We need an electric multirotor cargo drone for hill farms: fertiliser and seedlings up, picked fruit down, where there's no track. We'd sell it through the farm equipment suppliers who already kit out orchard contractors. It carries 40 kg and sets it down from a 25 m hover in 40 s or less, with nobody under it to unhook. Loads snatch and swing, so flight drives and lifting gear must be good for 80 kg. I want 12 minutes of hover with 40 kg on. If one motor dies it still has to land with its load, and if all power goes it mustn't simply fall.

It travels in a pickup, in a space 1.45 m by 1.05 m and 0.85 m high, and two people lift it out, so aim for 67.5 kg ready to fly without cargo. Our suppliers' charging stations are 52 V, so stay with that, and allow for 24 kW at full power. Batteries get swapped in the field by one person without tools, 13 kg each at most. It lives in dust and rain and gets hosed down: IP55.

Plan on 3,000 a year and a build cost under 9,000 euros, batteries included. We're a farm machinery builder. We have no composites shop and don't want one, and the airframe line has hand tools and drilling jigs but no qualified welders.

---

**What the brief asks of the structure**

My piece-by-piece estimate is about 78 kg empty, over the 67.5 kg target, so I size everything at 78 kg.
- Hover with 40 kg: 118 × 9.81 / 4 = 289 N per arm. With 80 kg: 387 N.
- Peak thrust, estimated: 650 N per arm.
- Hook: 80 kg, taken as 800 N.

**Decisions**

1. **Two rotors on each of four arms.** Four single rotors are lighter, but losing one loses a corner. Eight rotors of this size in a flat ring need arms at least 1372 / (2 sin 22.5°) = 1,793 mm long, against 1,165 mm here. In a coaxial pair the surviving rotor gives at least half of 650 N, or 325 N, against the 289 N needed. The rotors are 1,372 mm across and neighbouring discs clear each other by 276 mm.

2. **Direct-drive motors.** Hover takes an estimated 9.3 N m per motor with 40 kg and 12.5 N m with 80 kg. The motor gives 16 N m at 100 A and 22 N m at peak. At 60 rpm/V, 52 V allows 3,120 rpm, above the 2,300 rpm limit, so no gearbox is needed. The rotor's tilting moment, estimated at 90 N m in fast flight, puts 90 / 0.031 = 2.9 kN on each of two 6004 bearings. That is inside their static rating of about 5 kN. They then last (9.4 / 2.9)³ = 34 million turns, some 380 hours of such flight, so a change interval must be set.

3. **Two batteries.** Hover with 40 kg takes 8 × 9.3 N m × 157 rad/s = 11.7 kW at the shafts, about 13 kW from the packs. Two packs of 52 V and 38 Ah hold 3.95 kWh: 18 minutes to empty, or 14 with a fifth in reserve. One pack would be empty before 12 minutes, even with its own weight saved. The brief's 24 kW is 24,000 / 52 = 462 A, or 231 A per pack, through 500 A plugs and switches.

4. **Arms that fold sideways in pairs.** Fixed arms measure 1,782 mm over the motors, too wide for the pickup. Arms folding down would hit the floor: the rotor axis is at least 572 mm from a hinge that is only 534 mm up. So each arm turns on an upright 12 mm pin: front arms swing back 137.5°, then rear arms swing forward 128.5° outside them. Each arm snaps into a TPU clip on the other. The blades fold too. With the batteries out, the front arms folded and the rear ones open, the centre of mass lies only about 17 mm inside the skids' contact with the ground and about 510 mm up, so a 2° slope would tip it. A heel under each foot's bend carries that contact 84 mm further out: 101 / 510 is 11°, enough for slopes up to 10°. The front feet have heels too, in case the rear arms are folded first.

5. **A hinge that carries the lift.** Peak thrust bends the front hinge with 650 N × 0.632 m = 411 N m. If the pin took it all, its bushes, 39.8 mm apart, would each see 10.3 kN, or 72 MPa on 12 × 12 mm, against about 250 static. Root tubes are 7075-T6, 50 × 2 mm. At the yoke's collar they see 540 N m / 3,480 mm³ = 155 MPa, against a yield of about 480; fatigue at their bolt holes has to be worked out.

6. **One latch per arm, on a wedge.** With one motor dead, its partner's 22 N m can act to fold the arm. The latch's line of pull passes 24.6 mm from the pin, so it holds about 900 N. Claw and stud meet at 6°, which holds while friction stays above tan 6° = 0.105; greased and shaken it may not, so test that or make the wedge shallower. The spring takes up wear. The lever's neck, 4.9 × 8 mm, reaches about 250 MPa, which is why it is 7075-T6. A magnet in the hook reports a lever that is home.

7. **A bolted ladder frame.** A welded tube frame needs welders we don't have. Milling the corners from solid would cost too much at 12,000 pieces a year. Each crossbeam is therefore two A380 die castings, a yoke half and a cap, closing round the arm roots. Front and rear use the same tools. Two extruded side beams join them, tied to each other by a centre beam.

8. **The winch under the middle.** The line leaves 6 mm from the centre of the rotors fore and aft, and up to 39 mm to either side as the drum unwinds. With 40 kg that is about 15 N m, or under 6 N more or less per arm. At the full coil, 800 N × 0.040 m = 32 N m, against a rated 42 N m. Six layers hold 31.5 m of 3 mm line, rated at 8 kN. A level wind keeps the layers even. Its 400 N holds the fairlead against an 800 N line leaning 30° along the drum. The drum hangs on a force sensor that weighs the cargo.

9. **A hook that opens unloaded.** The load hangs straight under the jaw's pivot, so it doesn't turn the jaw. The 3 N m servo only opens it once the cargo is down.

10. **A parachute on the rear yoke.** At 5 g, 118 kg pulls 5.8 kN through two 22 kN slings. They go round the crossbeam, so the canister's screws bear only its weight and recoil.

**Getting power past a folding joint**

Each motor has its own 10 mm² pair, run inside beam, yoke and tube. At the hinge the leads pass over a bevelled rim. Beyond it they lie in a two-turn coil, which gives the 70 mm that folding takes. A rubber plug holds the coil's far end, so folding doesn't pull at the controllers. These are clamped outside the tube near the motors, with fins in the rotors' wash.

**How the pieces are made**

- Yokes, hinges, motor bases, controller housings and avionics box: die-cast A380, with draft, cored holes, and machining where pieces fit or screw together.
- Side beams, centre beam, motor mounts, battery cases and leg collars: sawn from extrusions; the beams and cases carry their own screw bands or ports.
- Motor bells: forged 6061-T6, then turned.
- Shafts and hinge pins: headed, then ground.
- Winch cheeks, hook plates and bus bars: laser-cut.
- Blade clamps and latch levers: milled 7075-T6.
- Battery guides, lids and nose covers: moulded in PA6-GF30, PC-ABS and ASA.
- Landing frames: one bent 25 × 1.5 mm tube makes two legs and their skid. A moulded TPU heel is glued under each foot.
- Bought: carbon arm tubes and blades, stators, magnets, bearings, cells, sensors, winch motor and parachute.

**Order of assembly**

1. Fit sockets, bus bars and winch to the centre beam, then screw on the side beams.
2. Set the hollow dowels; fit the lower yoke halves and landing gear.
3. Lay the arm roots and harness into the yokes; bolt on the caps.
4. Build the arms on the bench, with motors and controllers.
5. Pin the arms to their roots; fit latches and blades.
6. Add nose, parachute and hook; drop in the batteries.

For service, a controller unplugs from its supply as its housing comes off. It is changed together with its motor, whose wires are soldered to it. The leg sockets' upper screws need a yoke cap removed and the arm root lifted.

**Check against the brief**

The first and last weak spots at the end call for changes that the model below doesn't have yet, and it can't be released without them.

- 40 kg carried, 80 kg sizing: met by calculation for rotor and winch torque. Hook, hinges and yokes are still to be load-tested.
- 25 m in 40 s: met by calculation. At 5 turns a second the line runs at 0.83 m/s or more, so 30 s at most, plus a soft start and stop.
- Nobody to unhook: the jaw opens by radio and a slack ring slides off it; to be tested.
- 12 minutes' hover: about 14 estimated; to be tested.
- One motor out: 325 N against 289 N per arm, but at up to about 20 N m, above the rated 16; how long motor and controller stand that has to be worked out against the landing time, then tested in flight.
- Total power loss: parachute rated for 180 kg; to be tested, above all whether it opens in time from a 25 m hover. That fall lasts 2.3 s; the maker must state its opening time, and that it fires without power or CAN.
- Packed size: met, at about 1.29 × 0.90 × 0.77 m in 1.45 × 1.05 × 0.85 m. The heels end 392 mm from the middle, inside the nose's 412 mm.
- 67.5 kg: missed, at about 78 kg. Cells, stators and magnets alone are 28 kg. Lifting it out may take three people, or the packs removed first. For two people the packs must come out, which leaves 78 − 2 × 11.5 = 55 kg; will the buyer accept 78 kg ready to fly on that footing?
- 52 V: met, at 14 × 3.7 = 51.8 V; whether the stations charge to 58.8 V is to be asked. 24 kW: plugs and switches carry it; the cells and their 25 mm² leads, at 231 A or about 6 C, are to be tested.
- Battery swap: met by estimate, at about 11.5 kg a pack against 13; no tools, one spring bolt each.
- IP55: to be tested. Only the controllers have gaskets; nose, batteries and bus bars rely on sealant, which isn't in the model yet. The motors are vented, so their windings, magnets and bearings must be sealed in themselves.
- 9,000 euros: not costed; a priced parts list is needed before release. Shared yoke tools, castings, extrusions and gearless motors serve it.
- 3,000 a year on our line: castings, extrusions and mouldings suit the number, and we lay up nothing. Bearings and shafts need a press, which must be bought.

Weak spots, all still open:
- The motor branches have no fuses of their own. That is a need missed: each of the eight must have one at the bus bars, or a lead chafed at a hinge can start a fire. The rating has to be worked out, to pass the motor's peak current yet protect the 10 mm² lead, and room found for them.
- On slopes over 10°, with the batteries out, it can still tip while both front arms are folded and both rear arms open. There, fold or open one side completely before the other. If the buyer packs on such slopes, which I have yet to ask, the heels must grow.
- There is no stop button on the aircraft. The stop comes by radio or from the batteries' buttons. One that opens both switches has to be added.

design.py (build123d, millimetres) builds the pieces and their assembly, and ends with product, the parts list, where each made piece names the folder of its shop programs. Its other words: bodies: what moves as one, the first standing still; joins: how the copies of a body hold; joints: a tree, each at 0 in the pose drawn; stops: copies that meet at the end of a range; couples: gears, screws, belts and cables; followers: pushed along until they touch; springs: their two ends; cables: drawn only; order: each copy with the way it comes from, and how far; show: about six seconds of the product at work; yearly: how many are made in a year; spec: the ratings, loads, sizes and flows of such a product; drives: what moves each axis; tools: tool points with their payload; balances: it walks, flies, swims or balances. Part 1 of 6:

FILE: design.py
"""Coaxial cargo drone: four folding arms, eight rotors, two batteries and a winch. The nose points to -y."""
import math
from collections import defaultdict, namedtuple
from functools import cache

from build123d import *


# Skeleton. Places along an arm are counted inward from its rotor axis.
ROTOR_XY, ARM_Z, ARM_ANGLE = 824, 534, 43
FOLD_FRONT, FOLD_REAR = 632, 572  # where the arms part
STOW_FRONT, STOW_REAR = 14, 8  # for folding, the rotors are turned so far that their blades pass those of the other arm
TUBE_D, TUBE_WALL, GLUE_PLAY = 50, 2, 0.1
ROOT_END, TUBE_TIP = 900, 44  # the root tube's end in the yoke; the arm tube's end past the rotor axis

# Yokes: a lower half and its cap make the front crossbeam with a round socket and collar for each arm, two more the rear one
YOKE_H, YOKE_WALL, YOKE_GAP, YOKE_DRAFT = 38, 4, 0.5, 1.5
YOKE_IN, YOKE_OUT, YOKE_SOCKET = 208, 254, 140  # y of the crossbeam's two faces, and of the side beam's way in
CROSS_H, CROSS_WALL, CROSS_EDGE = 28, 2.5, 10
BRANCH_D, SPINE_W, SPINE_H, SPINE_AT, ROOT_BOLT_AT = 57, 16, 31, 912, 876
SADDLE_AT = (897, 893)  # a rib under the root tube's end
COLLAR_AT, ARM_COLLAR, COLLAR_BOLT_AT, COLLAR_BOLT_V, COLLAR_LUG_D, COLLAR_LUG_H = 830, (64, 24), 842, 38, 17, 9
YOKE_Y = (YOKE_IN + YOKE_OUT) / 2
YOKE_BOLT_X, YOKE_BOSS_D, YOKE_TAP_X, YOKE_PORT_D, LEG_PAD_D = 70, 13, (40, 100), 24, 54
YOKE_RAMP, RAMP_WALL, RAMP_SIDE, PORT_RIM = 14, 6.5, 5, (34, 5)  # the roof slopes so many degrees from a side beam to the arm's socket; the port has a rim inside

# Side beams, centre beam and cable ducts
BEAM_X, BEAM_W, BEAM_H, BEAM_L, BEAM_WALL, BEAM_CAP = 161, 32, 68, 362, 2, 4
BEAM_IN = BEAM_X - BEAM_W / 2
BEAM_BOLT_Y, BEAM_BAND_T, BEAM_BAND_H, BEAM_SCREW_Z, BEAM_WINDOW = (152, 170), 6, 14, 26, (56, 36)
DOWEL_D, DOWEL_BODY, DOWEL_PLAY, DOWEL_SHORT = 10, 12, 0.03, 0.3  # the sleeve round each bolt through a side beam is a hollow dowel in beam and yoke
BAY_Y, CENTRE_W, CENTRE_H, CENTRE_WALL, CENTRE_SIDE, CENTRE_FLOOR, CENTRE_PORT = 25, 88, 64, 3, 2, 6, (39, 25)
CENTRE_GROOVE = (28, 4)  # the floor is thick only where screws go in
DUCT_W, DUCT_H, DUCT_L, DUCT_WALL, DUCT_SCREW_Y = 30, 52, 276, 1.5, 90
SOCKET_L, SOCKET_W, SOCKET_H, SOCKET_SCREW_X, POLE_X, POLE_STEP = 80, 20, 20, 34, 16, 12
BUS_L, BUS_W, BUS_T, BUS_TAB_W, BUS_LUG_X, FUSE_AT = 190, 24, 3.04, 16, (62, 85), (-114, 26)
BUS_STUD, ACCESS_D = (5, 16), 14  # each stud takes three lugs, and a socket spanner reaches its nut through the beam
WINCH_PORT_X, WINCH_PORT_D, WINCH_FUSE_AT, WINCH_FUSE, WINCH_FUSE_SCREW_X = 120, 20, (78, 23), (40, 24, 16), 13

# Batteries: the lug with the plug points to -y
BATTERY_PITCH, BATTERY_Z, BASE_H, CASE_H, LID_H = 214, 361, 12, 218, 44
CASE_L, CASE_W, CASE_WALL, POST_X, POST_Y, POST_R = 219, 105, 2.6, 109, 52, 6  # posts and end ribs are flush with the base
RIB_W, RIB_PITCH, RIB_COUNT, RIB_H, END_RIB_Y, END_RIB_H = 15, 24, 8, 3.5, (-39, -11, 11, 39), 5.5
BASE_L, BASE_W, LID_L, LID_W, LID_SKIRT, LID_BEVEL, SHELL_WALL = 230, 116, 238, 122, 33, 8, 2.5
LUG_W, LUG_REACH, LUG_H, PLUG_Y, PLUG_Z, PLUG_H, BLADE_CONTACT = 92, 97, 36, -83, 16, 44, (18, 4, 14)
SCOOP_L, SCOOP_FROM, SCOOP_DEPTH, HANDLE_Y, FINGER_ROOM = 156, -12, 20, -26, (96, -38)  # the scoop runs on under the handle: so wide, and so far
BUMPER_Y, BASE_LEAD, LID_STEP, LUG_BAND_X, LID_WELL = 45, 1.2, (16, 1), 26, 11
HANDLE_L, HANDLE_W, HANDLE_RISE, HANDLE_T, HANDLE_FOOT = 176, 18, 30, 9, 22
CELL_T, CELL_W, CELL_H, CELL_COUNT, TAB_Y, TAB_W, TAB_H, LINK_T = 13.7, 98, 208, 14, 24, 20, 4, 1.9
PAD_T, BMS_L, BMS_W, BMS_Y, BMS_Z, BMS_HOLE_X, BOARD_T = 11, 120, 36, 22, 10, 54, 1.6
BALANCE_PORT_X, PROBE_PORT_X, BUTTON_PORT_X, DATA_PORT_X, SWITCH_PORT_X = -32, 22, 38, 0, 20  # sockets on the battery's board
HEAT_PLATE_T, INSULATOR, GAP_FILLER = 3.04, (210, 96, 0.5), (190, 196, (CASE_W - CELL_W) / 2 - CASE_WALL)
SWITCH_AT, SWITCH_BOX, SWITCH_SCREW_X, CELL_PROBE, PROBED_CELLS, BUTTON_Y = (-38, -22), (60, 36, 12), 20, (6, 14, 3), (2, 7, 11), -70
GUIDE_PLAY, GUIDE_W, GUIDE_LIP, GUIDE_WALL, GUIDE_SCREW_Y = 0.3, 125.6, 14, 3, 25
GUIDE_X, GUIDE_TOP = BASE_L / 2 + GUIDE_PLAY, BATTERY_Z + BASE_H + CASE_H
FUNNEL, LIP_FLARE, GUIDE_KEY = (5, 11), (3.2, 14), (2.4, 4.5)  # lead-ins, wide and high, and the rib that refuses a battery turned round
CONTACT_FLOAT, CONTACT_LEAD = 0.8, 1.2  # more than the guides' play
BOLT_Y, BOLT_D, BOLT_TIP, BOLT_TRAVEL, BOLT_COLLAR, BOLT_STEP_D = 122, 8, 110.5, 6, (13, 3), 9.5
BOLT_NOSE_D, BOLT_FLAT, BOLT_RAMP, BOLT_LAND = 10, 4, 5, 0.8  # a battery pushes the bolt back by its ramp, which a flat keeps on top
KNOB_W, KNOB_Y, KNOB_DEPTH = (32, 18), (-10, 34), (15, 5)  # an upright tab: at its foot and at its top

# Landing gear
LEG_D, LEG_WALL, LEG_R, LEG_TOP, LEG_SPREAD = 25, 1.5, 56, (142, YOKE_Y), (135, 150)
LEG_DRAIN_D, FOOT_DRAIN_Y = 4, 250  # rain runs from the yokes down the legs, and out under each foot
SKID_FLAT_Y, ARCH_Y, ARCH_RISE, ARCH_IN = 200, 105, 46, 13
HEEL_W, HEEL_H, HEEL_REACH = 32, 26, (21, 86)  # it reaches so far past the start of the foot's bend, so that the drone doesn't tip while only one pair of arms is folded
SOCKET_HEAD_D, SOCKET_NECK, SLEEVE_D, SLEEVE_L, LEG_START, LEG_BOLT_AT, LEG_SCREW = 52, (14, 32), 29, 118, 40, 92, 13
BRACE_D, BRACE_FLAT, BRACE_END, BRACE_FRONT_Z, BRACE_REAR_Z = 20, 26, 11, 356, 182
COLLAR_L, COLLAR_WALL, COLLAR_EAR, COLLAR_SLIT = 30, 3.5, 31, 3.4
PLATE_W, PLATE_H, PLATE_Z, PLATE_OFF, PLATE_SCREW = 56, 80, 203, 23, 24

# Arm hinges, in mirror pairs. In either half z runs away from the faces that meet, y up, and x toward the pin, which stands outboard
HINGE_W, HINGE_H, HINGE_CORNER, HINGE_WALL, ROOT_BLOCK, TIP_FLANGE = 62, 68, 20, 3, 50, 5  # the tubes end at the block and at the flange
HINGE_ROOT_L, HINGE_TIP_L, HINGE_SOCKET_D, ROOT_CROSS_BOLT, TIP_CROSS_BOLT, SPOT_FACE = 126, 76, 58, 110, 62, (11, 1.5)
FORK_WALL, FORK_SWELL, FORK_CORNER, FORK_CORE_D, ROOT_FLOOR = (4, 8.5), 22, 5, 10, 4  # the three walls that carry the fork thicken over so long a way toward the socket
HINGE_RIBS, HINGE_RIB_T, HINGE_RIB_R, BLOCK_RIB_AT = 8, (3.6, 2), (31.8, 30), 10
PIN_Y, PIN_D, KNUCKLE_R, FORK_GAP, BUSH_OD, BUSH_L, BUSH_FLANGE = 46, 12, 14, 52, 14, 12, 20
BARREL_D, LEAF_T, LEAF_L, DECK_L, DECK_FROM = 22, 6, 36, 31, 12
DECK_W, DECK_POCKET = 12, (5, 10, 15)  # cored from the face
CABLE_WINDOW, CAST_STOCK, CORE_DRAFT = 44, 0.5, 0.5
SENSOR_AT, LOCK_MAGNET = (-15, 1), (5, 3)  # the magnet is in the lever's hook, so the sensor reports only a lever that is home on its stud

# Arm latch: x runs outward from the hinge's faces, y outboard. The lever lies on the arm's half, and hooks under the head of a stud on the root
STUD_X, LATCH_Y, STUD_HEAD, LEVER_PIVOT_X, LEVER_END, LEVER_W, LEVER_T = -12, 20, (14, 3), 24, 64, 17, 8
STUD_D, STUD_SHANK, STUD_PRESS, LEVER_PLAY, LEVER_SLEEVE, LEVER_LIFT = 10, (9, 9), 0.04, 0.2, (8, 6.2), 14
LATCH_WEDGE, CLAW_REACH, CLAW_W, HOOK_BACK = 6, 3, 12, -7  # claw and stud meet on a self-locking wedge
LATCH_SPRING_X, LATCH_SPRING_D, LATCH_SPRING_Y, SPRING_LUG = 7, 6, (-9, 14), (-14, -6, 14)  # the lug: from y, to y, and how long
LEVER_REST, FINGER_END, FINGER_W = 3, -10, (7, 4)  # off its stud, the lever stops so many degrees past home, with a finger behind the lug
GRIP_X, GRIP_L, GRIP_WALL, GRIP_SCREW_X, GRIP_BEND = 52, (32, 20), 3.5, 6, 12  # the paddle tapers toward its end
GRIP_BACK, GRIP_KNEE, GRIP_END = (-20, 35), 36, (48, -4)
ANTENNA_AT, ANTENNA_D, ANTENNA_L = 160, 16, 100
COAX_AT = 138  # its lead leaves by the tube's side, where lift doesn't stretch the wall

# Arm tip: mount core, two motor seats, cap and clip
MOUNT_L, MOUNT_H, CORE_W, CORE_H, CORE_PLATE, CORE_RING, CORE_WEB, CORE_BAND = 104, 120, 83, 58, 7, 54, 2, 10
SEAT_WEB, SEAT_LEG, SEAT_FOOT, SEAT_SCREW = 5, 2.5, 10, (34, 17)
SEAT_WINDOW_X, SEAT_WINDOW = 39, (32, 17)  # under the motor
CAP_DEPTH, CAP_H, LAMP_L, LAMP_W, LAMP_Z = 9, 116, 44, 8, 12
CLIP_W, CLIP_H, CLIP_T, CLIP_WEB, CLIP_CENTRE, CLIP_FLANK_R = 20, 100, 4, 3, 59, 90
CLIP_WRAP, CLIP_HORN, CLIP_TIP, CLIP_ACCESS_D = 18, 5.5, (73, 32), 10  # the horns reach so many degrees past the tube's middle, and flare to their tips

# Speed controllers: z runs outward from the arm's middle plane
ESC_AT, ESC_L, ESC_H, ESC_PLATE, ESC_GASKET, ESC_TOP, ESC_WALL = 142, 160, 80, (28.5, 31), 2, 64.5, 2
ESC_LAND = (7, 1.6)  # lands round the housing's screws leave the gasket squeezed by a fifth
FIN_T, FIN_H, FIN_PITCH, FIN_WRAP, FIN_STEP_X, FIN_BAND, FIN_TIE_Y = 2.4, 11, 7.5, 2.5, -11, 6, (-15, -5, 5, 15)
BRIDGE_X, BRIDGE_W, BRIDGE_T, ESC_CLAMP_Y, ESC_SCREW = (-40, -4, 32, 68), 16, 3, 32, (73, 33)
ESC_INLET_X, ESC_INLET, PHASE_Z, PHASE_PITCH, PHASE_D = 14, (26, 20), 53, 10, 5
BATTERY_LEAD_D, POWER_D, WINCH_LEAD_D, SIGNAL_D, THIN_D = 9.5, 6, 4, 3.5, 2.5  # 25, 10 and 4 mm2 silicone wire; CAN and supply leads; coax and sensor leads
GROMMET_D, GROMMET_L, CABLE_CLAMP_T, INLET_SEAL, RUBBER_PRESS = 7.5, 5, 4, (36, 30, 3), 0.3
POWER_LANE, SIGNAL_LANE, STACK = 9, -7, (9.9, 3.3, -3.3, -9.9)  # where the leads lie at the hinge
SLACK_AT, SLACK_L, SLACK_R, SLACK_TURNS, SLACK_PITCH = 140, 200, 17.5, 2, 36  # past it they lie in a coil, which gives the 70 mm that folding takes
CABLE_CLAMP_AT, POWER_PAIR, SIGNAL_OFF, INLET_SIGNAL = 390, (4.5, 5), -14, 8.5  # where they pass the cable clamp and the inlet seals
ESC_BOARD, ESC_BOARD_HOLE, HEAT_PAD = (132, 62), (60, 25), (116, 40, 2)
PHASE_X, LEAD_HOLE = (29, 40.5, 52), 4.4  # where the motor's leads meet the controller's board
ESC_PLUG, ESC_SOCKET, ESC_PIN = (18, 18, 9.4), (24, 26, 15), (6, 10)  # the board's plug mates as the housing goes on; the socket floats on the inlet's rubber seal

# Motor: z runs from its seat toward the blades
MOTOR_D, MOTOR_H, BASE_RIM, BASE_FLOOR, BELL_FROM, BELL_TOP, BELL_SKIRT, BELL_EDGE = 134, 54, (2.5, 14), 2.5, 15.5, 2.5, 2, 3
VENT_COUNT, VENT_W, VENT_R, VENT_SKIP = 36, 4, (49, 60), 2
DRAIN_COUNT, DRAIN_D = 30, 4  # round the skirt of each lower bell
PILOT_D, PILOT_H, MOTOR_PCD, BOSS_D, BOSS_H, STATOR_SEAT_D = 50, 2, 70, 12, 12, 76
BEARING_TUBE_D, SPOKES, SPOKE_T, SHAFT_BORE, SPACER_BORE, FORGE_DRAFT = 49, 8, (3.4, 2), 15, 38, 3
STATOR_D, STATOR_BORE, STATOR_YOKE, STATOR_Z, STATOR_H, SLOTS, POLES, RING_OVER = 120, 70, 78, 16.5, 27, 36, 42, 0.5
SEAT_PRESS, JOURNAL_PRESS = 0.02, 0.01  # ball bearings sit in N7 seats and on k5 journals
AIR_GAP, MAGNET_T, SHAFT_D, BEARING_D, BEARING_W, LIP_D, LIP_Z = 0.5, 2, 20, 42, 12, 36, (41, 43)
HUB_D, HUB_Z, HUB_SPACER_D, SHAFT_HEAD, SHAFT_TAIL, SHAFT_PRESS, CLAMP_SCREW_Y = 50, 44, 26, (28, 2), 5, 0.08, 19
HUB_NECK, PRESS_LEAD = (27, 7), 1  # the hub runs on into the blade clamp: its seat on the shaft bears the rotor's tilting moment

# Blade clamp and blades
PIVOT_Y, CLAMP_W, CLAMP_BASE_T, CLAMP_TOP_T, CLAMP_WAIST, CLAMP_GROOVE = 42, 32, 11, 7, 26, (16, 3)
ROOT_D, ROOT_T, ROOT_L, WASHER_T, WASHER_D, PIVOT_D, PILLAR_L, PILLAR_PLAY = 32, 9, 18, 1, 28, 12, 28, 0.2
PILLAR_BORE = 22
DISC_SPRING, DISC_PRESS = (25, 12.2, 0.7, 1.6), 0.3  # DIN 2093 C 25; pressed so far it gives 370 N, and the washers hold a blade with 0.6 N m
BLADE_L, BLADE_DROOP, BLADE_CAMBER, BLADE_LAND = 644, 42, 0.05, 1.0  # one length for all eight rotors
BLADE_CONE = 5  # a blade leaves its root at about the angle at which it flies, so that lift hardly bends it there
# along the blade, leading edge, trailing edge, pitch, thickness
BLADE_ROWS = [(12, 15, -15, 0, 7), (32, 18, -21, 3, 8.5), (62, 22, -34, 11, 10), (102, 28, -53, 17, 10.5), (152, 32, -64, 18, 10.5), (222, 32, -62, 16, 10),
              (322, 30, -55, 13, 8.6), (422, 27, -46, 11, 7), (522, 23, -35, 9, 5.2), (592, 20, -26, 8, 3.9), (628, 17, -21, 7, 3.1), (BLADE_L, 11, -17, 7, 2.4)]
ROTOR_RATED, ROTOR_PEAK, ROTOR_RPM = 16, 22, 2300  # a coaxial pair lifts about 490 N at the rated 100 A, and 650 N at 140 A; hover with 80 kg takes 12.5 N m at 1700 rpm

# Nose: half outlines, front to back
NOSE_Z, NOSE_WALL, NOSE_SKIRT = 580, 2.5, 5
NOSE_RIM = [(70, -412), (172, -300), (192, -258), (192, -188), (126, -146)]
NOSE_SHOULDER = [(602, [(60, -396), (158, -290), (176, -252), (178, -190), (122, -149)]), (614, [(44, -352), (126, -272), (152, -246), (160, -192), (118, -152)])]
HUMP_FOOT = (590, [(60, -402), (127, -280), (132, -176), (116, -149)])
HUMP_CROWN = (650, [(27, -402), (94, -280), (100, -176), (92, -156)])
DECK_Z, DECK_ARC, DECK_BACK = 646, [(-404, 594), (-358, 628), (-303, 646)], [(-182, 646), (-140, 628)]
NOSE_SCREWS, NOSE_WELL, STANDOFF_L = [(64, -328), (85, -238)], (8.5, 13.5), 45
CHIN_Z, CHIN_RIM, CHIN_FOOT = 482, [(70, -412), (166, -306)], [(66, -382), (146, -290)]
CHIN_SCREW, CHIN_CAMERAS = (92, -322), [(26, -312), (52, -352)]
CHIN_PANEL, PANEL_TOP, PANEL_SUNK, RIM_SLOT = [(72, -380), (142, -299), (161, -316), (76, -409)], 572, 0.6, ((183, -261), 8, 4, -15)  # the sunk panel on each side, seen from below; a slot in the rim: place, long, wide, turned
PANE_W, PANE_H, PANE_Z, PANE_T, PANE_LAP = 90, 60, 532, 2, 5
TOWER_Y, TOWER_D, TOWER_TOP, TOWER_FLANGE_D, TOWER_SCREW_R, RING_D, RING_H = -243, 90, 769, 108, 49.5, 117, 19
POST_AT, POST_D, POST_H, POST_PAD = (143, -230), 30, 58, (46, 38, 620)
TRAY_T, TRAY_OUTLINE = 3.04, [(60, -398), (150, -300), (116, -262), (116, -186)]
AVIONICS_Y, AVIONICS_L, AVIONICS_W, AVIONICS_H, AVIONICS_FIN, AVIONICS_WALL = -318, 108, 108, 28, 8, 2
AVIONICS_SCREW, HUB_BOARD, HUB_HOLE, HUB_LIFT = (48, 48), (98, 86), (37, 36), 5
HUB_INLET, HUB_LEAD_HOLE, RECEIVER_PORT = ((-38, 27), (-44, 27)), 2.15, (41.5, 27)
FLIGHT_BOX = (40, 30, 9)
LIDAR_AT, LIDAR_BOX, FPV_AT, FPV_BOX = (-12, -358), (54, 52, 54), (29, -372), (22, 26, 44)
COMPUTER_Y, COMPUTER_BOX, RADIO_Y, RADIO_BOX = -296, (120, 44, 26), -200, (84, 24, 16)
RECEIVER_X, RECEIVER_BOX = 80, (50, 24, 12)
RADAR_D, RADAR_H, RADAR_SCREW_X, REAR_RADAR, DOWN_RADAR, DOWN_RADAR_X = 72, 104, 24, (66, 40, 26), (76, 34, 20), 72
CHUTE_BOX, CHUTE_Y, CHUTE_DROP = (170, 120, 116), 266, 30
SLING_X, SLING_W, SLING_T, RISER_D = 55.5, 14, 3, 6  # the opening shock, 6 kN at 5 g, goes by two risers into two slings round the rear yoke

# Winch and hook, between and under the batteries
CELL_FLANGE, CELL_BODY, CELL_SCREW, CELL_PCD = (96, 60, 6), (56, 14), (38, 20), 36
WINCH_W, WINCH_PLATE, WINCH_SPAN, WINCH_H, DRUM_DROP, WINCH_SCREW_Y = 88, 9.53, 92, 116, 66, 30
CHEEK_FOOT, CHEEK_KNEE, CHEEK_WINDOW, CHEEK_WINDOW_Y, DRUM_HOLLOW = 30, 12, (48, 20), 41, (18, 64)
DRUM_CORE, DRUM_FLANGE, DRUM_W, DRUM_CHEEK, DRUM_STUB, DRUM_BEARING = 44, 92, 82, 3, 25, (37, 7)  # six layers of 27 turns hold 31.5 m, two line diameters under the flanges
DRUM_HUB = (62, 4.5)  # the flanges are so thick out to this diameter, where the layers bend them most
GEAR_D, GEAR_L, GEAR_PCD, WINCH_MOTOR, WINCH_BRAKE, OUTPUT_D, DRUM_PIN_X, LINE_ANCHOR_X = 62, 42, 50, (76, 34), (56, 18), 14, (26, 36), -36
EYE_D, EYE_BORE, EYE_R, EYE_FLANGE, LINE_D, LINE_L = 16, 6, (12, 4), (34, 13), 3, 30000  # a swinging load bends the line over eight diameters; paid out, it keeps eight turns on the drum
AXIS_L, AXIS_W, AXIS_H, AXIS_FLOOR, AXIS_SCREW_Y, AXIS_MOTOR = 150, 40, 20, 5, 6.5, (50, 28)  # the level wind
CARRIAGE, CARRIAGE_SCREW, WIND_TRAVEL, LINE_GUIDE_T = (42, 23), (10, 8), 39, 6.35
CUTTER, CUTTER_EAR, CUTTER_SCREW_X, CUTTER_LOOP = (18, 14), 6, 14, 55  # its lead lies in a loop, which gives the level wind's travel
LIMIT_BOX, LIMIT_FOOT, LIMIT_SCREW_X, LIMIT_PIVOT = (13, 28, 27), (40, 8, 3), 16, (0, 20, -24)  # the upper limit switch, under the line guide
LIMIT_RING, LIMIT_WIRE, LIMIT_STEM, LIMIT_SWING, HOME_LIFT = 42, 2.5, 3, 11, 28  # the hook creeps so far above its place and lifts the ring round the line
HOOK_Z, HOOK_CHEEK_T, HOOK_GAP, JAW_T, JAW_SHAFT, JAW_OPEN = 222, 4.76, 8.6, 7.94, 8, 90
HOOK_BOLTS, HOOK_CUP = [(0, 66), (-28, 42), (28, 42)], (44, 72, 42, 21)
JAW_THROAT, JAW_DROP, JAW_BAR, JAW_EYE = 15, 48, 20, 22
JAW_RISE, JAW_TIP, JAW_POINT, KEEPER_DROP = 22, 17, 8, 68  # open, the tip slopes 68 degrees down and stands 19 off the cheeks
SERVO_BOX, SERVO_SCREW_Y, HOOK_CELL, HOOK_RECEIVER = (20, 40, 36), (15, 25), (34, 30, 12), (30, 12, 8)
HOOK_WIRE_Y, HOOK_PORT, COIL_D = 44, (8, 12), 80

DRAFT = 1  # on mouldings
REAM_STOCK, DOWEL_PRESS, SINK_M4 = 0.2, 0.02, 9  # the countersink takes ISO 10642
PITCH = {3: 0.5, 4: 0.7, 5: 0.8, 6: 1, 8: 1.25}
CLEAR = {3: 3.4, 4: 4.5, 5: 5.5, 6: 6.6, 8: 8.4}
FITTED = {5: 5.1, 6: 6.1}  # the cross bolts along an arm clock its rotor axis, each to 0.2 degrees
UP = (Align.CENTER, Align.CENTER, Align.MIN)
X, Y, Z = Vector(1, 0, 0), Vector(0, 1, 0), Vector(0, 0, 1)
BOTH, BLEND = (1, -1), 0.7

# A machined hole. kind: drill, ream and tap go through; blind, flat, blind ream and blind tap end in the metal.
Bore = namedtuple("Bore", "at along d depth kind", defaults=["drill"])


def four(x, y):
    return [(x, y), (-x, y), (-x, -y), (x, -y)]


def mirrored(half):
    """A closed outline from its +x half."""
    return [*half, *[(-x, y) for x, y in reversed(half) if x]]


def polar(r, angle):
    return r * math.cos(math.radians(angle)), r * math.sin(math.radians(angle))


def lean(height, draft=DRAFT):
    return abs(height) * math.tan(math.radians(draft))


def inset(points, by):
    """An anticlockwise outline, moved inward."""
    corners, moved = [Vector(p) for p in points], []
    for before, here, after in zip(corners[-1:] + corners, corners, corners[1:] + corners[:1]):
        a, b = Z.cross(here - before).normalized(), Z.cross(after - here).normalized()
        point = here + (a + b) * (by / (1 + a.dot(b)))
        moved.append((point.X, point.Y))
    return moved


def at(point, z=Z, x=None):
    return Location(Plane(origin=Vector(point), x_dir=x, z_dir=z))


def on_arm(along, across=0):
    """x and y of a place on the rear right arm."""
    (dx, dy), (nx, ny) = polar(along, ARM_ANGLE), polar(across, ARM_ANGLE + 90)
    return ROTOR_XY - dx + nx, ROTOR_XY - dy + ny


def drill(holes):
    for hole in holes:
        with Locations(at(hole.at, hole.along)):
            Cylinder(hole.d / 2, hole.depth, align=UP, mode=Mode.SUBTRACT)
            if hole.kind == "blind tap":
                Cylinder((hole.d - PITCH[hole.d]) / 2, hole.depth + 2 * PITCH[hole.d], align=UP, mode=Mode.SUBTRACT)
            if hole.kind == "blind":
                with Locations((0, 0, hole.depth)):
                    Cone(hole.d / 2, 0, lean(hole.d / 2, 31), align=UP, mode=Mode.SUBTRACT)
            if hole.kind == "blind ream":
                Cylinder((hole.d - REAM_STOCK) / 2, hole.depth + 1, align=UP, mode=Mode.SUBTRACT)


def prism(points, z0, z1, draft=0, r=0, mode=Mode.ADD):
    """An outline at z0, extruded to z1; with draft it narrows on the way."""
    way = 1 if z1 > z0 else -1
    with BuildSketch(Plane((0, 0, z0), X, Z * way), mode=Mode.PRIVATE) as plan:
        with BuildLine():
            Polyline([(x, y * way) for x, y in points], close=True)
        make_face()
        if r:
            fillet(plan.vertices(), r)
    face = plan.sketch.face()
    return extrude(face if face.normal_at().Z * way > 0 else -face, abs(z1 - z0), taper=draft, mode=mode)


def block(length, width, z0, z1, draft=0, r=0, centre=(0, 0), mode=Mode.ADD):
    return prism([(centre[0] + x, centre[1] + y) for x, y in four(length / 2, width / 2)], z0, z1, draft, r, mode)


def pegs(spots, d, z0, z1, draft=0, mode=Mode.ADD):
    """Round bosses or holes, d across at z0; with draft they narrow toward z1."""
    with Locations(*[at((x, y, z0), Z if z1 > z0 else -Z) for x, y in spots]):
        if draft:
            Cone(d / 2, d / 2 - math.copysign(lean(z1 - z0, abs(draft)), draft), abs(z1 - z0), align=UP, mode=mode)
        else:
            Cylinder(d / 2, abs(z1 - z0), align=UP, mode=mode)


def turned(profile, mode=Mode.ADD):
    """A profile of (radius, z), revolved about z."""
    with BuildSketch(Plane.XZ, mode=Mode.PRIVATE) as section:
        with BuildLine():
            Polyline(profile, close=True)
        make_face()
    return revolve(section.sketch, Axis.Z, mode=mode)


def faceted(rings, mode=Mode.ADD):
    """Flat facets between outlines at several heights: (z, points)."""
    return loft([Face(Wire.make_polygon([(x, y, z) for x, y in points])) for z, points in rings], ruled=True, mode=mode)


def blend(builder, z, reach=math.inf):
    """Rounds the inside corners at one height of a moulding or casting, as far as reach in y."""
    solid = builder.part.solid()

    def inside_corner(edge):
        middle, across = edge.position_at(0.5), edge.tangent_at(0.5).cross(Z)
        return abs(middle.Y) < reach and sum(solid.is_inside(middle + (across * a + Z * b) * 0.05) for a in BOTH for b in BOTH) == 3

    fillet([edge for edge in builder.edges() if all(abs(edge.position_at(t).Z - z) < 0.001 for t in (0, 0.5, 1)) and inside_corner(edge)], BLEND)


def slot_holes(spots, length, width, z0, z1, turn=0, mode=Mode.SUBTRACT):
    with BuildSketch(Plane.XY.offset(z0), mode=Mode.PRIVATE) as plan:
        with Locations(*spots):
            SlotOverall(length, width, rotation=turn)
    return extrude(plan.sketch, z1 - z0, mode=mode)


# ---------------------------------------------------------------- frame
def yoke_outline():
    """The crossbeam, and the corners by which it runs into the side beams and the arms' sockets."""
    outer, start = BEAM_X + BEAM_W / 2 + YOKE_WALL, BEAM_L / 2 - 3 * CROSS_EDGE
    return mirrored([(BEAM_IN + 1, YOKE_IN), (BEAM_IN + 1, start), (outer, start), (outer, YOKE_OUT)])


def pair(x, y):
    return [(x, y), (-x, y)]


COLLAR_BOLTS = [p for v in BOTH for p in pair(*on_arm(COLLAR_BOLT_AT, v * COLLAR_BOLT_V))]
ROOT_BOLTS, BEAM_BOLTS = pair(*on_arm(ROOT_BOLT_AT)), [p for y in BEAM_BOLT_Y for p in pair(BEAM_X, y)]
YOKE_TAPS = [p for x in YOKE_TAP_X for p in pair(x, YOKE_Y)]
LEG_HEADING = math.degrees(math.atan2(LEG_SPREAD[1], LEG_SPREAD[0]))
LEG_SCREWS = [p for x, y in [polar(LEG_SCREW * math.sqrt(2), LEG_HEADING + a) for a in (0, 90, 180, 270)] for p in pair(LEG_TOP[0] + x, LEG_TOP[1] + y)]
CROSS_ROOF, RAMP_FROM = CROSS_H - CROSS_WALL, BEAM_L / 2 + YOKE_WALL
RAMP_FACE, RAMP_TO = Plane((0, RAMP_FROM, YOKE_H), X, Z.rotate(Axis.X, -YOKE_RAMP)), RAMP_FROM + lean(YOKE_H - CROSS_ROOF, 90 - YOKE_RAMP)
YOKE_HOLES = [*[Bore((x, y, YOKE_H), -Z, DOWEL_D, YOKE_WALL, "ream") for x, y in BEAM_BOLTS],
              *[Bore((x, y, SPINE_H), -Z, FITTED[6], SPINE_H - TUBE_D / 2 + 1) for x, y in ROOT_BOLTS],
              *[Bore((x, y, YOKE_H), -Z, 5, YOKE_H - CROSS_ROOF, "tap") for x, y in YOKE_TAPS], Bore((0, YOKE_Y, YOKE_H), -Z, YOKE_PORT_D, YOKE_H - CROSS_H + PORT_RIM[1])]
LEG_PAD_HOLES = [Bore((x, y, YOKE_H), -Z, CLEAR[5], YOKE_WALL) for x, y in LEG_SCREWS] + [Bore((x, y, YOKE_H), -Z, LEG_DRAIN_D, YOKE_WALL) for x, y in pair(*LEG_TOP)]


def arm_barrels(d, start, end, draft=0, mode=Mode.ADD):
    """Round both arms of a yoke, between two places along them; with draft the end faces lean in."""
    for side in BOTH:
        (x, y), (dx, dy) = on_arm(start), polar(1, ARM_ANGLE)
        with BuildPart(mode=Mode.PRIVATE) as barrel:
            with Locations(at((side * x, y, 0), (side * dx, dy, 0), -Z)):
                Cylinder(d / 2, start - end, align=UP)
            if draft:
                prism(arm_strip(side, start, end, 2 * d), YOKE_GAP, d, draft, mode=Mode.INTERSECT)
        add(barrel.part, mode=mode)


def arm_strip(side, start, end, width):
    return [(side * x, y) for x, y in (on_arm((start + end) / 2 + a, v) for a, v in four((start - end) / 2, width / 2))][::-side]


@cache
def yoke_skin(legs):
    outer, collar_end = BEAM_X + BEAM_W / 2 + YOKE_WALL + 0.5, COLLAR_AT + ARM_COLLAR[1]
    with BuildPart() as sleeve:  # over the end of a side beam, sloping down behind it
        prism([(BEAM_IN, YOKE_SOCKET), (outer, YOKE_SOCKET), (outer, RAMP_TO), (BEAM_IN, RAMP_TO)], YOKE_GAP, YOKE_H, YOKE_DRAFT)
        split(bisect_by=RAMP_FACE, keep=Keep.BOTTOM)
        fillet([edge for edge in sleeve.edges() if edge.center().X > outer - 2 and edge.center().Z > CROSS_H], 5)
    with BuildPart() as skin:
        prism(yoke_outline(), YOKE_GAP, CROSS_H, YOKE_DRAFT, CROSS_EDGE + 2)
        fillet(skin.faces().sort_by(Axis.Z)[-1].edges(), CROSS_EDGE)
        add([sleeve.part, sleeve.part.mirror(Plane.YZ)])
        arm_barrels(BRANCH_D, ROOT_END + YOKE_WALL, collar_end - 2, YOKE_DRAFT)
        arm_barrels(ARM_COLLAR[0], collar_end, COLLAR_AT, YOKE_DRAFT)
        for side in BOTH:
            prism(arm_strip(side, SPINE_AT, collar_end - 4, SPINE_W), CROSS_H - CROSS_EDGE, SPINE_H, 3, 3)
            prism(arm_strip(side, COLLAR_BOLT_AT + COLLAR_LUG_D / 2, COLLAR_BOLT_AT - COLLAR_LUG_D / 2, 2 * COLLAR_BOLT_V + COLLAR_LUG_D - 2), YOKE_GAP, COLLAR_LUG_H, YOKE_DRAFT, 7)  # ears
        pegs(YOKE_TAPS, YOKE_BOSS_D - 1, CROSS_H - 1, YOKE_H, 3)
        pegs(YOKE_TAPS, 3.6, YOKE_H, CROSS_H - 0.5, 2, Mode.SUBTRACT)  # cored, then tapped
        if legs:
            pegs(pair(*LEG_TOP), LEG_PAD_D, YOKE_GAP, YOKE_H, DRAFT)
    return skin.part


@cache
def yoke_shell(legs, machined=True):
    roof = YOKE_H - YOKE_WALL
    with BuildPart() as room:
        prism(inset(yoke_outline(), CROSS_WALL), 0, CROSS_ROOF, YOKE_DRAFT, CROSS_EDGE + 2)
        fillet(room.faces().sort_by(Axis.Z)[-1].edges(), CROSS_EDGE - CROSS_WALL)
        for side in BOTH:
            prism(arm_strip(side, *SADDLE_AT, BRANCH_D + 2)[::-1], CROSS_H, 0, YOKE_DRAFT, mode=Mode.SUBTRACT)
        pegs([(0, YOKE_Y)], PORT_RIM[0], CROSS_H, CROSS_H - PORT_RIM[1], 10, Mode.SUBTRACT)
    with BuildPart() as under_ramp:
        block(BEAM_W - RAMP_SIDE, YOKE_IN - YOKE_SOCKET, 0, roof, YOKE_DRAFT, centre=(BEAM_X + RAMP_SIDE / 2, (YOKE_IN + YOKE_SOCKET) / 2))
        split(bisect_by=RAMP_FACE.offset(-RAMP_WALL), keep=Keep.BOTTOM)
    with BuildPart() as yoke:
        add(yoke_skin(legs))
        add([room.part, under_ramp.part, under_ramp.part.mirror(Plane.YZ)], mode=Mode.SUBTRACT)
        pegs(pair(YOKE_BOLT_X, YOKE_Y), YOKE_BOSS_D, CROSS_H, 0, YOKE_DRAFT)  # the bosses of half and cap meet, and bear their bolt's pull
        for side in BOTH:
            block(BEAM_W + 12, BEAM_L / 2 - YOKE_SOCKET + 12, 0, roof, YOKE_DRAFT, 2, (side * (BEAM_X - 4.8), (BEAM_L / 2 + YOKE_SOCKET) / 2 - 4), Mode.SUBTRACT)  # the side beam's seat
        arm_barrels(TUBE_D, ROOT_END + 1, COLLAR_AT - 2, YOKE_DRAFT, Mode.SUBTRACT)
        if legs:
            pegs(pair(*LEG_TOP), LEG_PAD_D - 2 * CROSS_WALL, 0, roof, DRAFT, Mode.SUBTRACT)
        pegs(COLLAR_BOLTS, CLEAR[6], COLLAR_LUG_H, 0, -YOKE_DRAFT, Mode.SUBTRACT)
        pegs(pair(YOKE_BOLT_X, YOKE_Y), CLEAR[6], CROSS_H, 0, -YOKE_DRAFT, Mode.SUBTRACT)
        if machined:
            drill(YOKE_HOLES + LEG_PAD_HOLES * legs)
    return yoke.part


def make_yoke_half():
    return yoke_shell(legs=True)


def make_yoke_cap():
    return yoke_shell(legs=False)


BATTERY_Y = (BAY_Y + BATTERY_PITCH / 2, BAY_Y - BATTERY_PITCH / 2)
GUIDE_SCREWS = four(GUIDE_SCREW_Y, BEAM_SCREW_Z)
CENTRE_PORTS = four(*CENTRE_PORT)


def beam_section(side):
    """Outline and hollow in x and z; the wall toward the batteries has two thick bands for screws."""
    x, z, band = BEAM_W / 2 - BEAM_WALL, BEAM_H / 2 - BEAM_CAP, BEAM_H / 2 - BEAM_BAND_H
    thick = BEAM_BAND_T - BEAM_W / 2
    hollow = [(x, z), (thick, z), (thick, band), (-x, band - 2), (-x, 2 - band), (thick, -band), (thick, -z), (x, -z)]
    return four(BEAM_W / 2, BEAM_H / 2), [(side * a, b) for a, b in hollow]


def beam_holes(side):
    inward, top = -side * BEAM_W / 2, BEAM_H / 2
    holes = [Bore((0, s * y, k * top), Z * -k, d, BEAM_CAP, "ream") for y in BEAM_BOLT_Y for s in BOTH for k, d in ((1, DOWEL_BODY), (-1, DOWEL_D))]
    holes += [Bore((0, s * DUCT_SCREW_Y, -top), Z, 4, BEAM_CAP, "tap") for s in BOTH]
    holes += [Bore((inward, BAY_Y + y, z), X * side, CLEAR[5], BEAM_BAND_T) for y, z in CENTRE_PORTS]
    holes += [Bore((-inward, BAY_Y + y, z), X * -side, 9, BEAM_WALL) for y, z in CENTRE_PORTS]  # their screws go in through the outer wall
    holes += [Bore((inward, middle + y, z), X * side, 4, BEAM_BAND_T, "tap") for middle in BATTERY_Y for y, z in GUIDE_SCREWS]
    return holes + [Bore((inward, s * BOLT_Y, BEAM_SCREW_Z - 2), X, BOLT_D + 0.2, BEAM_W) for s in BOTH if side > 0]


def side_beam(side):
    outline, hollow = beam_section(side)
    with BuildPart() as beam:
        with BuildSketch(Plane.XZ) as section:
            Polygon(*outline, align=None)
            fillet(section.vertices(), 2)
            Polygon(*hollow[::side], align=None, mode=Mode.SUBTRACT)
        extrude(amount=BEAM_L / 2, both=True)
        with BuildSketch(Plane.YZ.offset(-side * BEAM_W / 2)):
            with Locations((BAY_Y, 0)):
                RectangleRounded(*BEAM_WINDOW, 8)  # the harness comes in from the centre beam
        extrude(amount=side * BEAM_WALL, mode=Mode.SUBTRACT)
        drill(beam_holes(side))
    return beam.part


@cache
def make_side_beam_right():
    return side_beam(1)


@cache
def make_side_beam_left():
    return side_beam(-1)


SOCKET_Y = BATTERY_PITCH / 2 + PLUG_Y
CONTACT_WINDOW = (2 * POLE_X + BLADE_CONTACT[0] + 4, 10)
BUS_STUDS, WINCH_FUSE_SCREWS = [p for x in BUS_LUG_X for p in pair(x, 0)], [(WINCH_FUSE_AT[0] + x, y) for x, y in pair(WINCH_FUSE_SCREW_X, WINCH_FUSE_AT[1])]
CENTRE_HOLES = [*[Bore((x, y, CENTRE_H / 2), -Z, CLEAR[4], CENTRE_WALL) for x, y in four(SOCKET_SCREW_X, SOCKET_Y)],
                *[Bore((x, y, -CENTRE_H / 2), Z, 6, CENTRE_FLOOR, "tap") for x, y in four(*CELL_SCREW)],
                Bore((WINCH_PORT_X, 0, -CENTRE_H / 2), Z, WINCH_PORT_D, CENTRE_FLOOR), Bore((*FUSE_AT, -CENTRE_H / 2), Z, 12.2, CENTRE_FLOOR),
                *[Bore((x, y, -CENTRE_H / 2), Z, 4, CENTRE_FLOOR, "tap") for x, y in WINCH_FUSE_SCREWS],
                *[Bore((x, y, s * CENTRE_H / 2), Z * -s, ACCESS_D, wall) for x, y in BUS_STUDS for s, wall in zip(BOTH, (CENTRE_WALL, CENTRE_FLOOR))],
                *[Bore((s * BEAM_IN, y, z), X * -s, 5, 16, "blind tap") for s in BOTH for y, z in CENTRE_PORTS]]


@cache
def centre_section():
    with BuildSketch() as section:
        RectangleRounded(CENTRE_W, CENTRE_H, 2)
        with Locations((0, (CENTRE_FLOOR - CENTRE_WALL) / 2)):
            Rectangle(CENTRE_W - 2 * CENTRE_SIDE, CENTRE_H - CENTRE_FLOOR - CENTRE_WALL, mode=Mode.SUBTRACT)
        with Locations((0, CENTRE_FLOOR - CENTRE_H / 2)):
            RectangleRounded(CENTRE_GROOVE[0], 2 * CENTRE_GROOVE[1], 2, mode=Mode.SUBTRACT)
        with Locations(*CENTRE_PORTS):
            RectangleRounded(9, 10, 2)
            Circle((5 - PITCH[5]) / 2, mode=Mode.SUBTRACT)  # screw ports, tapped M5
    return section.sketch


@cache
def make_centre_beam():
    with BuildPart() as beam:
        extrude(Plane.YZ * centre_section(), BEAM_IN, both=True)
        slot_holes([(0, SOCKET_Y), (0, -SOCKET_Y)], *CONTACT_WINDOW, CENTRE_H / 2 - CENTRE_WALL, CENTRE_H / 2)
        drill(CENTRE_HOLES)
    return beam.part


DUCT_HOLES = [hole for s in BOTH for hole in (Bore((0, s * DUCT_SCREW_Y, -DUCT_H), Z, 9, DUCT_WALL), Bore((0, s * DUCT_SCREW_Y, -DUCT_WALL), Z, CLEAR[4], DUCT_WALL))]


@cache
def make_cable_duct():
    with BuildPart() as duct:
        with BuildSketch(Plane.XZ):
            with Locations((0, -DUCT_H / 2)):
                RectangleRounded(DUCT_W, DUCT_H, 2 * DUCT_WALL)
                RectangleRounded(DUCT_W - 2 * DUCT_WALL, DUCT_H - 2 * DUCT_WALL, DUCT_WALL, mode=Mode.SUBTRACT)
        extrude(amount=DUCT_L / 2, both=True)
        drill(DUCT_HOLES)
    return duct.part


@cache
def make_bus_bar():
    """One pole of both sockets; turned over, it is the other pole."""
    with BuildPart() as bar:
        with BuildSketch() as flat:
            Rectangle(BUS_L, BUS_W)
            for s in BOTH:
                with Locations((s * POLE_X, s * (SOCKET_Y + 8) / 2)):
                    Rectangle(BUS_TAB_W, SOCKET_Y + 8)
            fillet(flat.vertices(), 3)
            with Locations(*[(s * POLE_X, s * SOCKET_Y) for s in BOTH]):
                Circle(CLEAR[6] / 2, mode=Mode.SUBTRACT)
            with Locations(*BUS_STUDS):
                Circle(BUS_STUD[0] / 2, mode=Mode.SUBTRACT)  # studs for the wires' lugs
        extrude(amount=BUS_T)
    return bar.part


GUIDE_H, GUIDE_DEPTH = GUIDE_TOP - ARM_Z + BEAM_H / 2, BEAM_IN - GUIDE_X
GUIDE_MID = GUIDE_TOP - ARM_Z - GUIDE_H / 2


@cache
def guide_funnels(wall=0):
    """The two ramps that lead the bumpers of a battery's base in, or with wall what lies so far behind them."""
    top, (deep, high), x = GUIDE_MID + GUIDE_H / 2, FUNNEL, BUMPER_Y - 6 - wall
    with BuildPart() as funnels:
        faceted([(z, [(a, y), (GUIDE_W, y), (GUIDE_W, top + high), (a, top + high)]) for z, a, y in ((0, x - 1, top - high * (1 + 1.1 * wall / deep)), (deep + 1.1 * wall + 1, x, top + high / deep))])
        mirror(about=Plane.YZ)
    return funnels.part


@cache
def guide_block():
    with BuildPart() as outside:
        block(GUIDE_W, GUIDE_H, 0, GUIDE_DEPTH, DRAFT, 3, (0, GUIDE_MID))
    return outside.part

def battery_guide(keyed):
    """x runs along the beam, y up, z from the battery's end toward the beam."""
    x, low, high, (flare, rise) = BASE_W / 2 + GUIDE_PLAY - lean(FUNNEL[0] + POST_R), GUIDE_MID - GUIDE_H / 2 + 4, GUIDE_MID + GUIDE_H / 2 - 4, LIP_FLARE
    lip = [(x, low), (x + GUIDE_WALL, low), (x + GUIDE_WALL, high - rise), (GUIDE_W / 2 - 0.2, high - 3), (GUIDE_W / 2 - 0.2, high), (x + flare - 0.2, high), (x, high - rise)]
    with BuildPart() as guide:
        add(guide_block())
        add(guide_funnels(), mode=Mode.SUBTRACT)
        for s in BOTH:
            prism([(s * a, b) for a, b in lip], FUNNEL[0], -GUIDE_LIP, DRAFT)  # lips that hold the battery fore and aft
        with BuildPart(mode=Mode.SUBTRACT):
            block(GUIDE_W - 2 * GUIDE_WALL, GUIDE_H - 2 * GUIDE_WALL, GUIDE_DEPTH, GUIDE_WALL, DRAFT, 1.5, (0, GUIDE_MID))
            add(guide_funnels(GUIDE_WALL), mode=Mode.SUBTRACT)
        block(GUIDE_W - 3, 2.2, GUIDE_WALL - 1, GUIDE_DEPTH - 6, 0.5)  # rib
        if keyed:
            block(GUIDE_KEY[0], GUIDE_H - 16, 0, -GUIDE_KEY[1], DRAFT, 0, (0, GUIDE_MID))
        pegs(GUIDE_SCREWS, 14, GUIDE_WALL - 1, GUIDE_DEPTH, DRAFT)
        pegs(GUIDE_SCREWS, 9, 0, GUIDE_DEPTH - GUIDE_WALL, DRAFT, Mode.SUBTRACT)
        pegs(GUIDE_SCREWS, CLEAR[4], 0, GUIDE_DEPTH, mode=Mode.SUBTRACT)
        with BuildSketch():
            with Locations(*[(s * BOLT_Y - y, BEAM_SCREW_Z - 2) for s, y in zip(BOTH, BATTERY_Y)]):
                Circle(BOLT_NOSE_D / 2 + 0.2)
                with Locations((0, -BOLT_FLAT - 0.2)):
                    Rectangle(BOLT_NOSE_D, 2, align=(Align.CENTER, Align.MAX), mode=Mode.SUBTRACT)
        extrude(amount=GUIDE_WALL, mode=Mode.SUBTRACT)
        blend(guide, GUIDE_WALL, GUIDE_MID + GUIDE_H / 2 - 2 * FUNNEL[1])
    return guide.part


@cache
def make_battery_guide():
    return battery_guide(keyed=False)


@cache
def make_keyed_guide():
    return battery_guide(keyed=True)


BOLT_L, BOLT_COLLAR_Z = BEAM_X + BEAM_W / 2 + 1 - BOLT_TIP, GUIDE_X + GUIDE_WALL - BOLT_TIP
BOLT_SPRING_L = BEAM_IN - BOLT_TIP - BOLT_COLLAR_Z - BOLT_COLLAR[1]
BOLT_STOP_Z = BEAM_IN - BOLT_TIP - BOLT_TRAVEL
BOLT_PROFILE = [(BOLT_NOSE_D / 2 - 0.5, 0), (BOLT_NOSE_D / 2, 0.5), (BOLT_NOSE_D / 2, BOLT_COLLAR_Z), (BOLT_COLLAR[0] / 2, BOLT_COLLAR_Z), (BOLT_COLLAR[0] / 2, BOLT_COLLAR_Z + BOLT_COLLAR[1]),
                (BOLT_STEP_D / 2, BOLT_COLLAR_Z + BOLT_COLLAR[1]), (BOLT_STEP_D / 2, BOLT_STOP_Z), (BOLT_D / 2, BOLT_STOP_Z), (BOLT_D / 2, BOLT_L - 0.5), (BOLT_D / 2 - 0.5, BOLT_L)]
BOLT_TAP = Bore((0, 0, BOLT_L), -Z, 4, 9, "blind tap")


def solid_round(profile):
    return [(0, profile[0][1]), *profile, (0, profile[-1][1])]


@cache
def make_battery_bolt():
    with BuildPart() as bolt:
        turned(solid_round(BOLT_PROFILE))
        block(BOLT_NOSE_D, 2, 0, BOLT_COLLAR_Z, centre=(0, -BOLT_FLAT - 1), mode=Mode.SUBTRACT)
        with BuildSketch(Plane.YZ):
            Polygon((BOLT_LAND - BOLT_FLAT, 0), (BOLT_NOSE_D / 2 + 0.2, 0), (BOLT_NOSE_D / 2 + 0.2, BOLT_RAMP), align=None)
        extrude(amount=BOLT_NOSE_D, both=True, mode=Mode.SUBTRACT)
        drill([BOLT_TAP])
    return bolt.part


@cache
def make_bolt_knob():
    """z runs outward from the bolt's end, y up. The tab stands over the side beam, where a finger gets behind it."""
    outline = mirrored([(w / 2, y) for w, y in zip(KNOB_W, KNOB_Y)])
    with BuildPart() as knob:
        prism(outline, 0, KNOB_DEPTH[0], 2, 6)
        prism(inset(outline, SHELL_WALL + 0.5), SHELL_WALL, KNOB_DEPTH[0], -2, 3, Mode.SUBTRACT)
        blend(knob, SHELL_WALL)
        split(bisect_by=Plane((0, KNOB_Y[0], KNOB_DEPTH[0]), X, (0, KNOB_DEPTH[0] - KNOB_DEPTH[1], KNOB_Y[1] - KNOB_Y[0])), keep=Keep.BOTTOM)
        pegs([(0, 0)], CLEAR[4], 0, SHELL_WALL, mode=Mode.SUBTRACT)
    return knob.part


def tube(outer, inner, length):
    with BuildPart() as ring:
        turned([(inner / 2, 0), (outer / 2, 0), (outer / 2, length), (inner / 2, length)])
    return ring.part


DOWEL_R, DOWEL_BODY_R, DOWEL_END = (DOWEL_D - DOWEL_PLAY) / 2, (DOWEL_BODY - DOWEL_PLAY) / 2, YOKE_H - DOWEL_SHORT


def dowel_end(s):
    """From the upper or lower end to the body, which stands between the beam's floor and the upper yoke half."""
    shoulder = BEAM_H / 2 - BEAM_CAP * (s < 0)
    return [(r, s * z) for r, z in ((DOWEL_R - 0.4, DOWEL_END), (DOWEL_R, DOWEL_END - 0.4), (DOWEL_R, shoulder), (DOWEL_BODY_R - 0.2, shoulder), (DOWEL_BODY_R, shoulder - 0.4))]


@cache
def make_crush_sleeve():
    with BuildPart() as sleeve:
        turned([(CLEAR[6] / 2, -DOWEL_END), *dowel_end(-1), *dowel_end(1)[::-1], (CLEAR[6] / 2, DOWEL_END)])
    return sleeve.part


BOLT_SPRING, LATCH_SPRING = (12, 1.0), (LATCH_SPRING_D, 0.9)  # outside, wire


@cache
def make_bolt_spring():
    return tube(BOLT_SPRING[0], BOLT_SPRING[0] - 2 * BOLT_SPRING[1], BOLT_SPRING_L)


# ---------------------------------------------------------------- landing gear
LEG_HEAD = Vector(*LEG_TOP, ARM_Z - YOKE_H)
LEG_FOOT = Vector(LEG_TOP[0] + LEG_SPREAD[0], LEG_TOP[1] + LEG_SPREAD[1], LEG_D / 2)
LEG_WAY = (LEG_FOOT - LEG_HEAD).normalized()
LEG_TILT = LEG_WAY.get_angle(-Z)
LEG_ACROSS, LEG_FACE = Z.cross(LEG_WAY).normalized(), LEG_WAY.cross(X).normalized() * -1


def flip(v, sx, sy):
    return Vector(sx * v.X, sy * v.Y, v.Z)


def on_leg(z):
    return LEG_HEAD + LEG_WAY * ((z - LEG_HEAD.Z) / LEG_WAY.Z)


def landing_path():
    half = [LEG_HEAD + LEG_WAY * LEG_START, LEG_FOOT, Vector(LEG_FOOT.X, SKID_FLAT_Y, LEG_FOOT.Z), Vector(LEG_FOOT.X - ARCH_IN, ARCH_Y, LEG_FOOT.Z + ARCH_RISE)]
    return [*half, *[flip(p, 1, -1) for p in reversed(half)]]


def landing_holes():
    """Both legs have the plate's holes, so one frame serves either side."""
    spots = [(LEG_HEAD + LEG_WAY * LEG_BOLT_AT, LEG_ACROSS, CLEAR[5]), *[(on_leg(PLATE_Z) + LEG_WAY * s * PLATE_SCREW, LEG_FACE, 4) for s in BOTH]]
    drains = [Bore((LEG_FOOT.X, s * FOOT_DRAIN_Y, 0), Z, LEG_DRAIN_D, LEG_WALL + 1) for s in BOTH]
    return [Bore(flip(p - way * (LEG_D / 2), 1, s), flip(way, 1, s), d, LEG_D) for p, way, d in spots for s in BOTH] + drains


@cache
def make_landing_frame():
    with BuildPart() as frame:
        with BuildLine() as path:
            FilletPolyline(landing_path(), radius=LEG_R)
        with BuildSketch(Plane(landing_path()[0], z_dir=LEG_WAY)):
            Circle(LEG_D / 2)
            Circle(LEG_D / 2 - LEG_WALL, mode=Mode.SUBTRACT)
        sweep(path=path.wire())
        drill(landing_holes())
    return frame.part


BEND_START = LEG_FOOT - Y * (LEG_R * math.tan(math.radians(LEG_WAY.get_angle(-Y) / 2)))  # where the skid leaves the ground
BEND_UP = Vector(-LEG_WAY.X, 0, -LEG_WAY.Z).normalized()


@cache
def make_foot_heel():
    """z runs outward from the start of the foot's bend, y up in the bend's plane; its underside is round, so one piece serves all four feet."""
    near, far = HEEL_REACH
    with BuildPart() as heel:
        with BuildSketch(Plane.XY.offset(near)):
            with Locations((0, (HEEL_W - LEG_D) / 2 / BEND_UP.Z + HEEL_H / 2)):
                SlotCenterToCenter(HEEL_H, HEEL_W, rotation=90)
            with Locations((0, HEEL_H)):
                Rectangle(2 * HEEL_W, HEEL_W, align=(Align.CENTER, Align.MIN), mode=Mode.SUBTRACT)
        extrude(amount=far - near)
        chamfer(heel.faces().sort_by(Axis.Z)[-1].edges(), 2)
        with Locations(at((0, LEG_R, 0), X)):
            Cylinder(LEG_R + 1, 2 * HEEL_W, mode=Mode.SUBTRACT)
            Torus(LEG_R, LEG_D / 2 + 0.02, mode=Mode.SUBTRACT)  # saddle for the tube
        with Locations(at((0, LEG_R, 0), (0, -4, 5))):
            Cone(12, 6, 92, align=UP, mode=Mode.SUBTRACT)  # cored from the saddle
    return heel.part


# The socket's z runs down the leg; its slanted face lies against the yoke.
SOCKET_FACE = at((0, 0, 0), (math.sin(math.radians(LEG_TILT)), 0, -math.cos(math.radians(LEG_TILT))), (math.cos(math.radians(LEG_TILT)), 0, math.sin(math.radians(LEG_TILT))))
SOCKET_BACK = -math.ceil(lean(SOCKET_HEAD_D / 2, LEG_TILT))
SOCKET_PROFILE = [(SOCKET_HEAD_D / 2, SOCKET_BACK), (SOCKET_HEAD_D / 2, SOCKET_NECK[0] + 6), (SLEEVE_D / 2, SOCKET_NECK[1]), (SLEEVE_D / 2, SLEEVE_L - 1), (SLEEVE_D / 2 - 1, SLEEVE_L)]
SOCKET_TAPS = [Bore((SOCKET_FACE * Pos(*polar(LEG_SCREW * math.sqrt(2), a))).position, -Plane(SOCKET_FACE).z_dir, 5, 9, "blind tap") for a in (0, 90, 180, 270)]
SOCKET_BORE = Bore((0, 0, SLEEVE_L), -Z, LEG_D + 0.3, SLEEVE_L - LEG_START, "flat")
SOCKET_HOLLOW = Bore((0, 0, LEG_START), -Z, 22, LEG_START - SOCKET_BACK)
SOCKET_CROSS = Bore((0, SLEEVE_D / 2, LEG_BOLT_AT), -Y, CLEAR[5], SLEEVE_D)


@cache
def make_leg_socket():
    with BuildPart() as socket:
        turned(solid_round(SOCKET_PROFILE))
        split(bisect_by=Plane(SOCKET_FACE), keep=Keep.BOTTOM)
        drill([*SOCKET_TAPS, SOCKET_BORE, SOCKET_HOLLOW, SOCKET_CROSS])
    return socket.part


COLLAR_HOLE = Bore((COLLAR_EAR, COLLAR_SLIT / 2 + COLLAR_WALL, 0), -Y, CLEAR[6], COLLAR_SLIT + 2 * COLLAR_WALL)


@cache
def collar_section(slit=True):
    with BuildSketch() as section:
        Circle(LEG_D / 2 + COLLAR_WALL)
        Rectangle(COLLAR_EAR + 10, COLLAR_SLIT + 2 * COLLAR_WALL, align=(Align.MIN, Align.CENTER))
        fillet(section.vertices(), 2)
        Circle(LEG_D / 2, mode=Mode.SUBTRACT)
        if slit:
            Rectangle(COLLAR_EAR + 10, COLLAR_SLIT, align=(Align.MIN, Align.CENTER), mode=Mode.SUBTRACT)
    return section.sketch


@cache
def make_leg_collar():
    with BuildPart() as collar:
        extrude(collar_section(), COLLAR_L / 2, both=True)
        drill([COLLAR_HOLE])
    return collar.part


LEG_INWARD = (LEG_WAY * LEG_WAY.X - X).normalized()


def brace_eye(z):
    return on_leg(z) + LEG_INWARD * COLLAR_EAR


def brace_length(z):
    return 2 * (brace_eye(z).X + BRACE_END)


BRACE_DRAIN, RADAR_SLEEVE = Bore((0, BRACE_D / 2, 0), -Y, 4, BRACE_D), (6, 4.3, BRACE_D)
RADAR_HOLES = [Bore((DOWN_RADAR_X + s * RADAR_SCREW_X, BRACE_D / 2, 0), -Y, RADAR_SLEEVE[0] + 0.1, BRACE_D) for s in BOTH]


def brace(z, holes):
    """A tube along x with both ends pressed flat across z."""
    half, flat_w = brace_length(z) / 2, math.pi * (BRACE_D - LEG_WALL) / 2 + LEG_WALL
    flat_from, round_to = half - BRACE_FLAT, half - BRACE_FLAT - 1.2 * BRACE_D

    def pressed(x, share, wall):
        thick = BRACE_D + (2 * LEG_WALL - BRACE_D) * share
        with BuildSketch(Plane.YZ.offset(x), mode=Mode.PRIVATE) as section:
            SlotOverall(BRACE_D + (flat_w - BRACE_D) * share - 2 * wall, thick - 2 * wall)
        return section.sketch.face()

    with BuildPart() as bar:
        loft([pressed(0, 0.001, 0), pressed(round_to, 0.001, 0), pressed(flat_from, 1, 0), pressed(half, 1, 0)], ruled=True)
        loft([pressed(0, 0.001, LEG_WALL), pressed(round_to, 0.001, LEG_WALL), pressed(flat_from - 0.24, 0.99, LEG_WALL)], ruled=True, mode=Mode.SUBTRACT)
        pegs([(half - BRACE_END, 0)], CLEAR[6], -LEG_WALL, LEG_WALL, mode=Mode.SUBTRACT)
        mirror(about=Plane.YZ)
        drill(holes)
    return bar.part


@cache
def make_front_brace():
    return brace(BRACE_FRONT_Z, RADAR_HOLES)


@cache
def make_rear_brace():
    return brace(BRACE_REAR_Z, [BRACE_DRAIN])


@cache
def make_leg_plate():
    """z runs from the leg's axis to the plate's face, y along the leg."""
    back, spots = PLATE_OFF - SHELL_WALL, [(0, s * PLATE_SCREW) for s in BOTH]
    with BuildPart() as plate:
        block(PLATE_W, PLATE_H, back, PLATE_OFF, 2, 3)
        pegs(spots, 8, back, 10, DRAFT)
        for x, y in spots:
            block(26, 2, back, 5, 0.5, centre=(x, y))  # saddles
        with Locations(at((0, 0, 0), Y)):
            Cylinder(LEG_D / 2, PLATE_H, mode=Mode.SUBTRACT)
        blend(plate, back)
        pegs(spots, 2.9, 10, back, 0.6, Mode.SUBTRACT)
    return plate.part
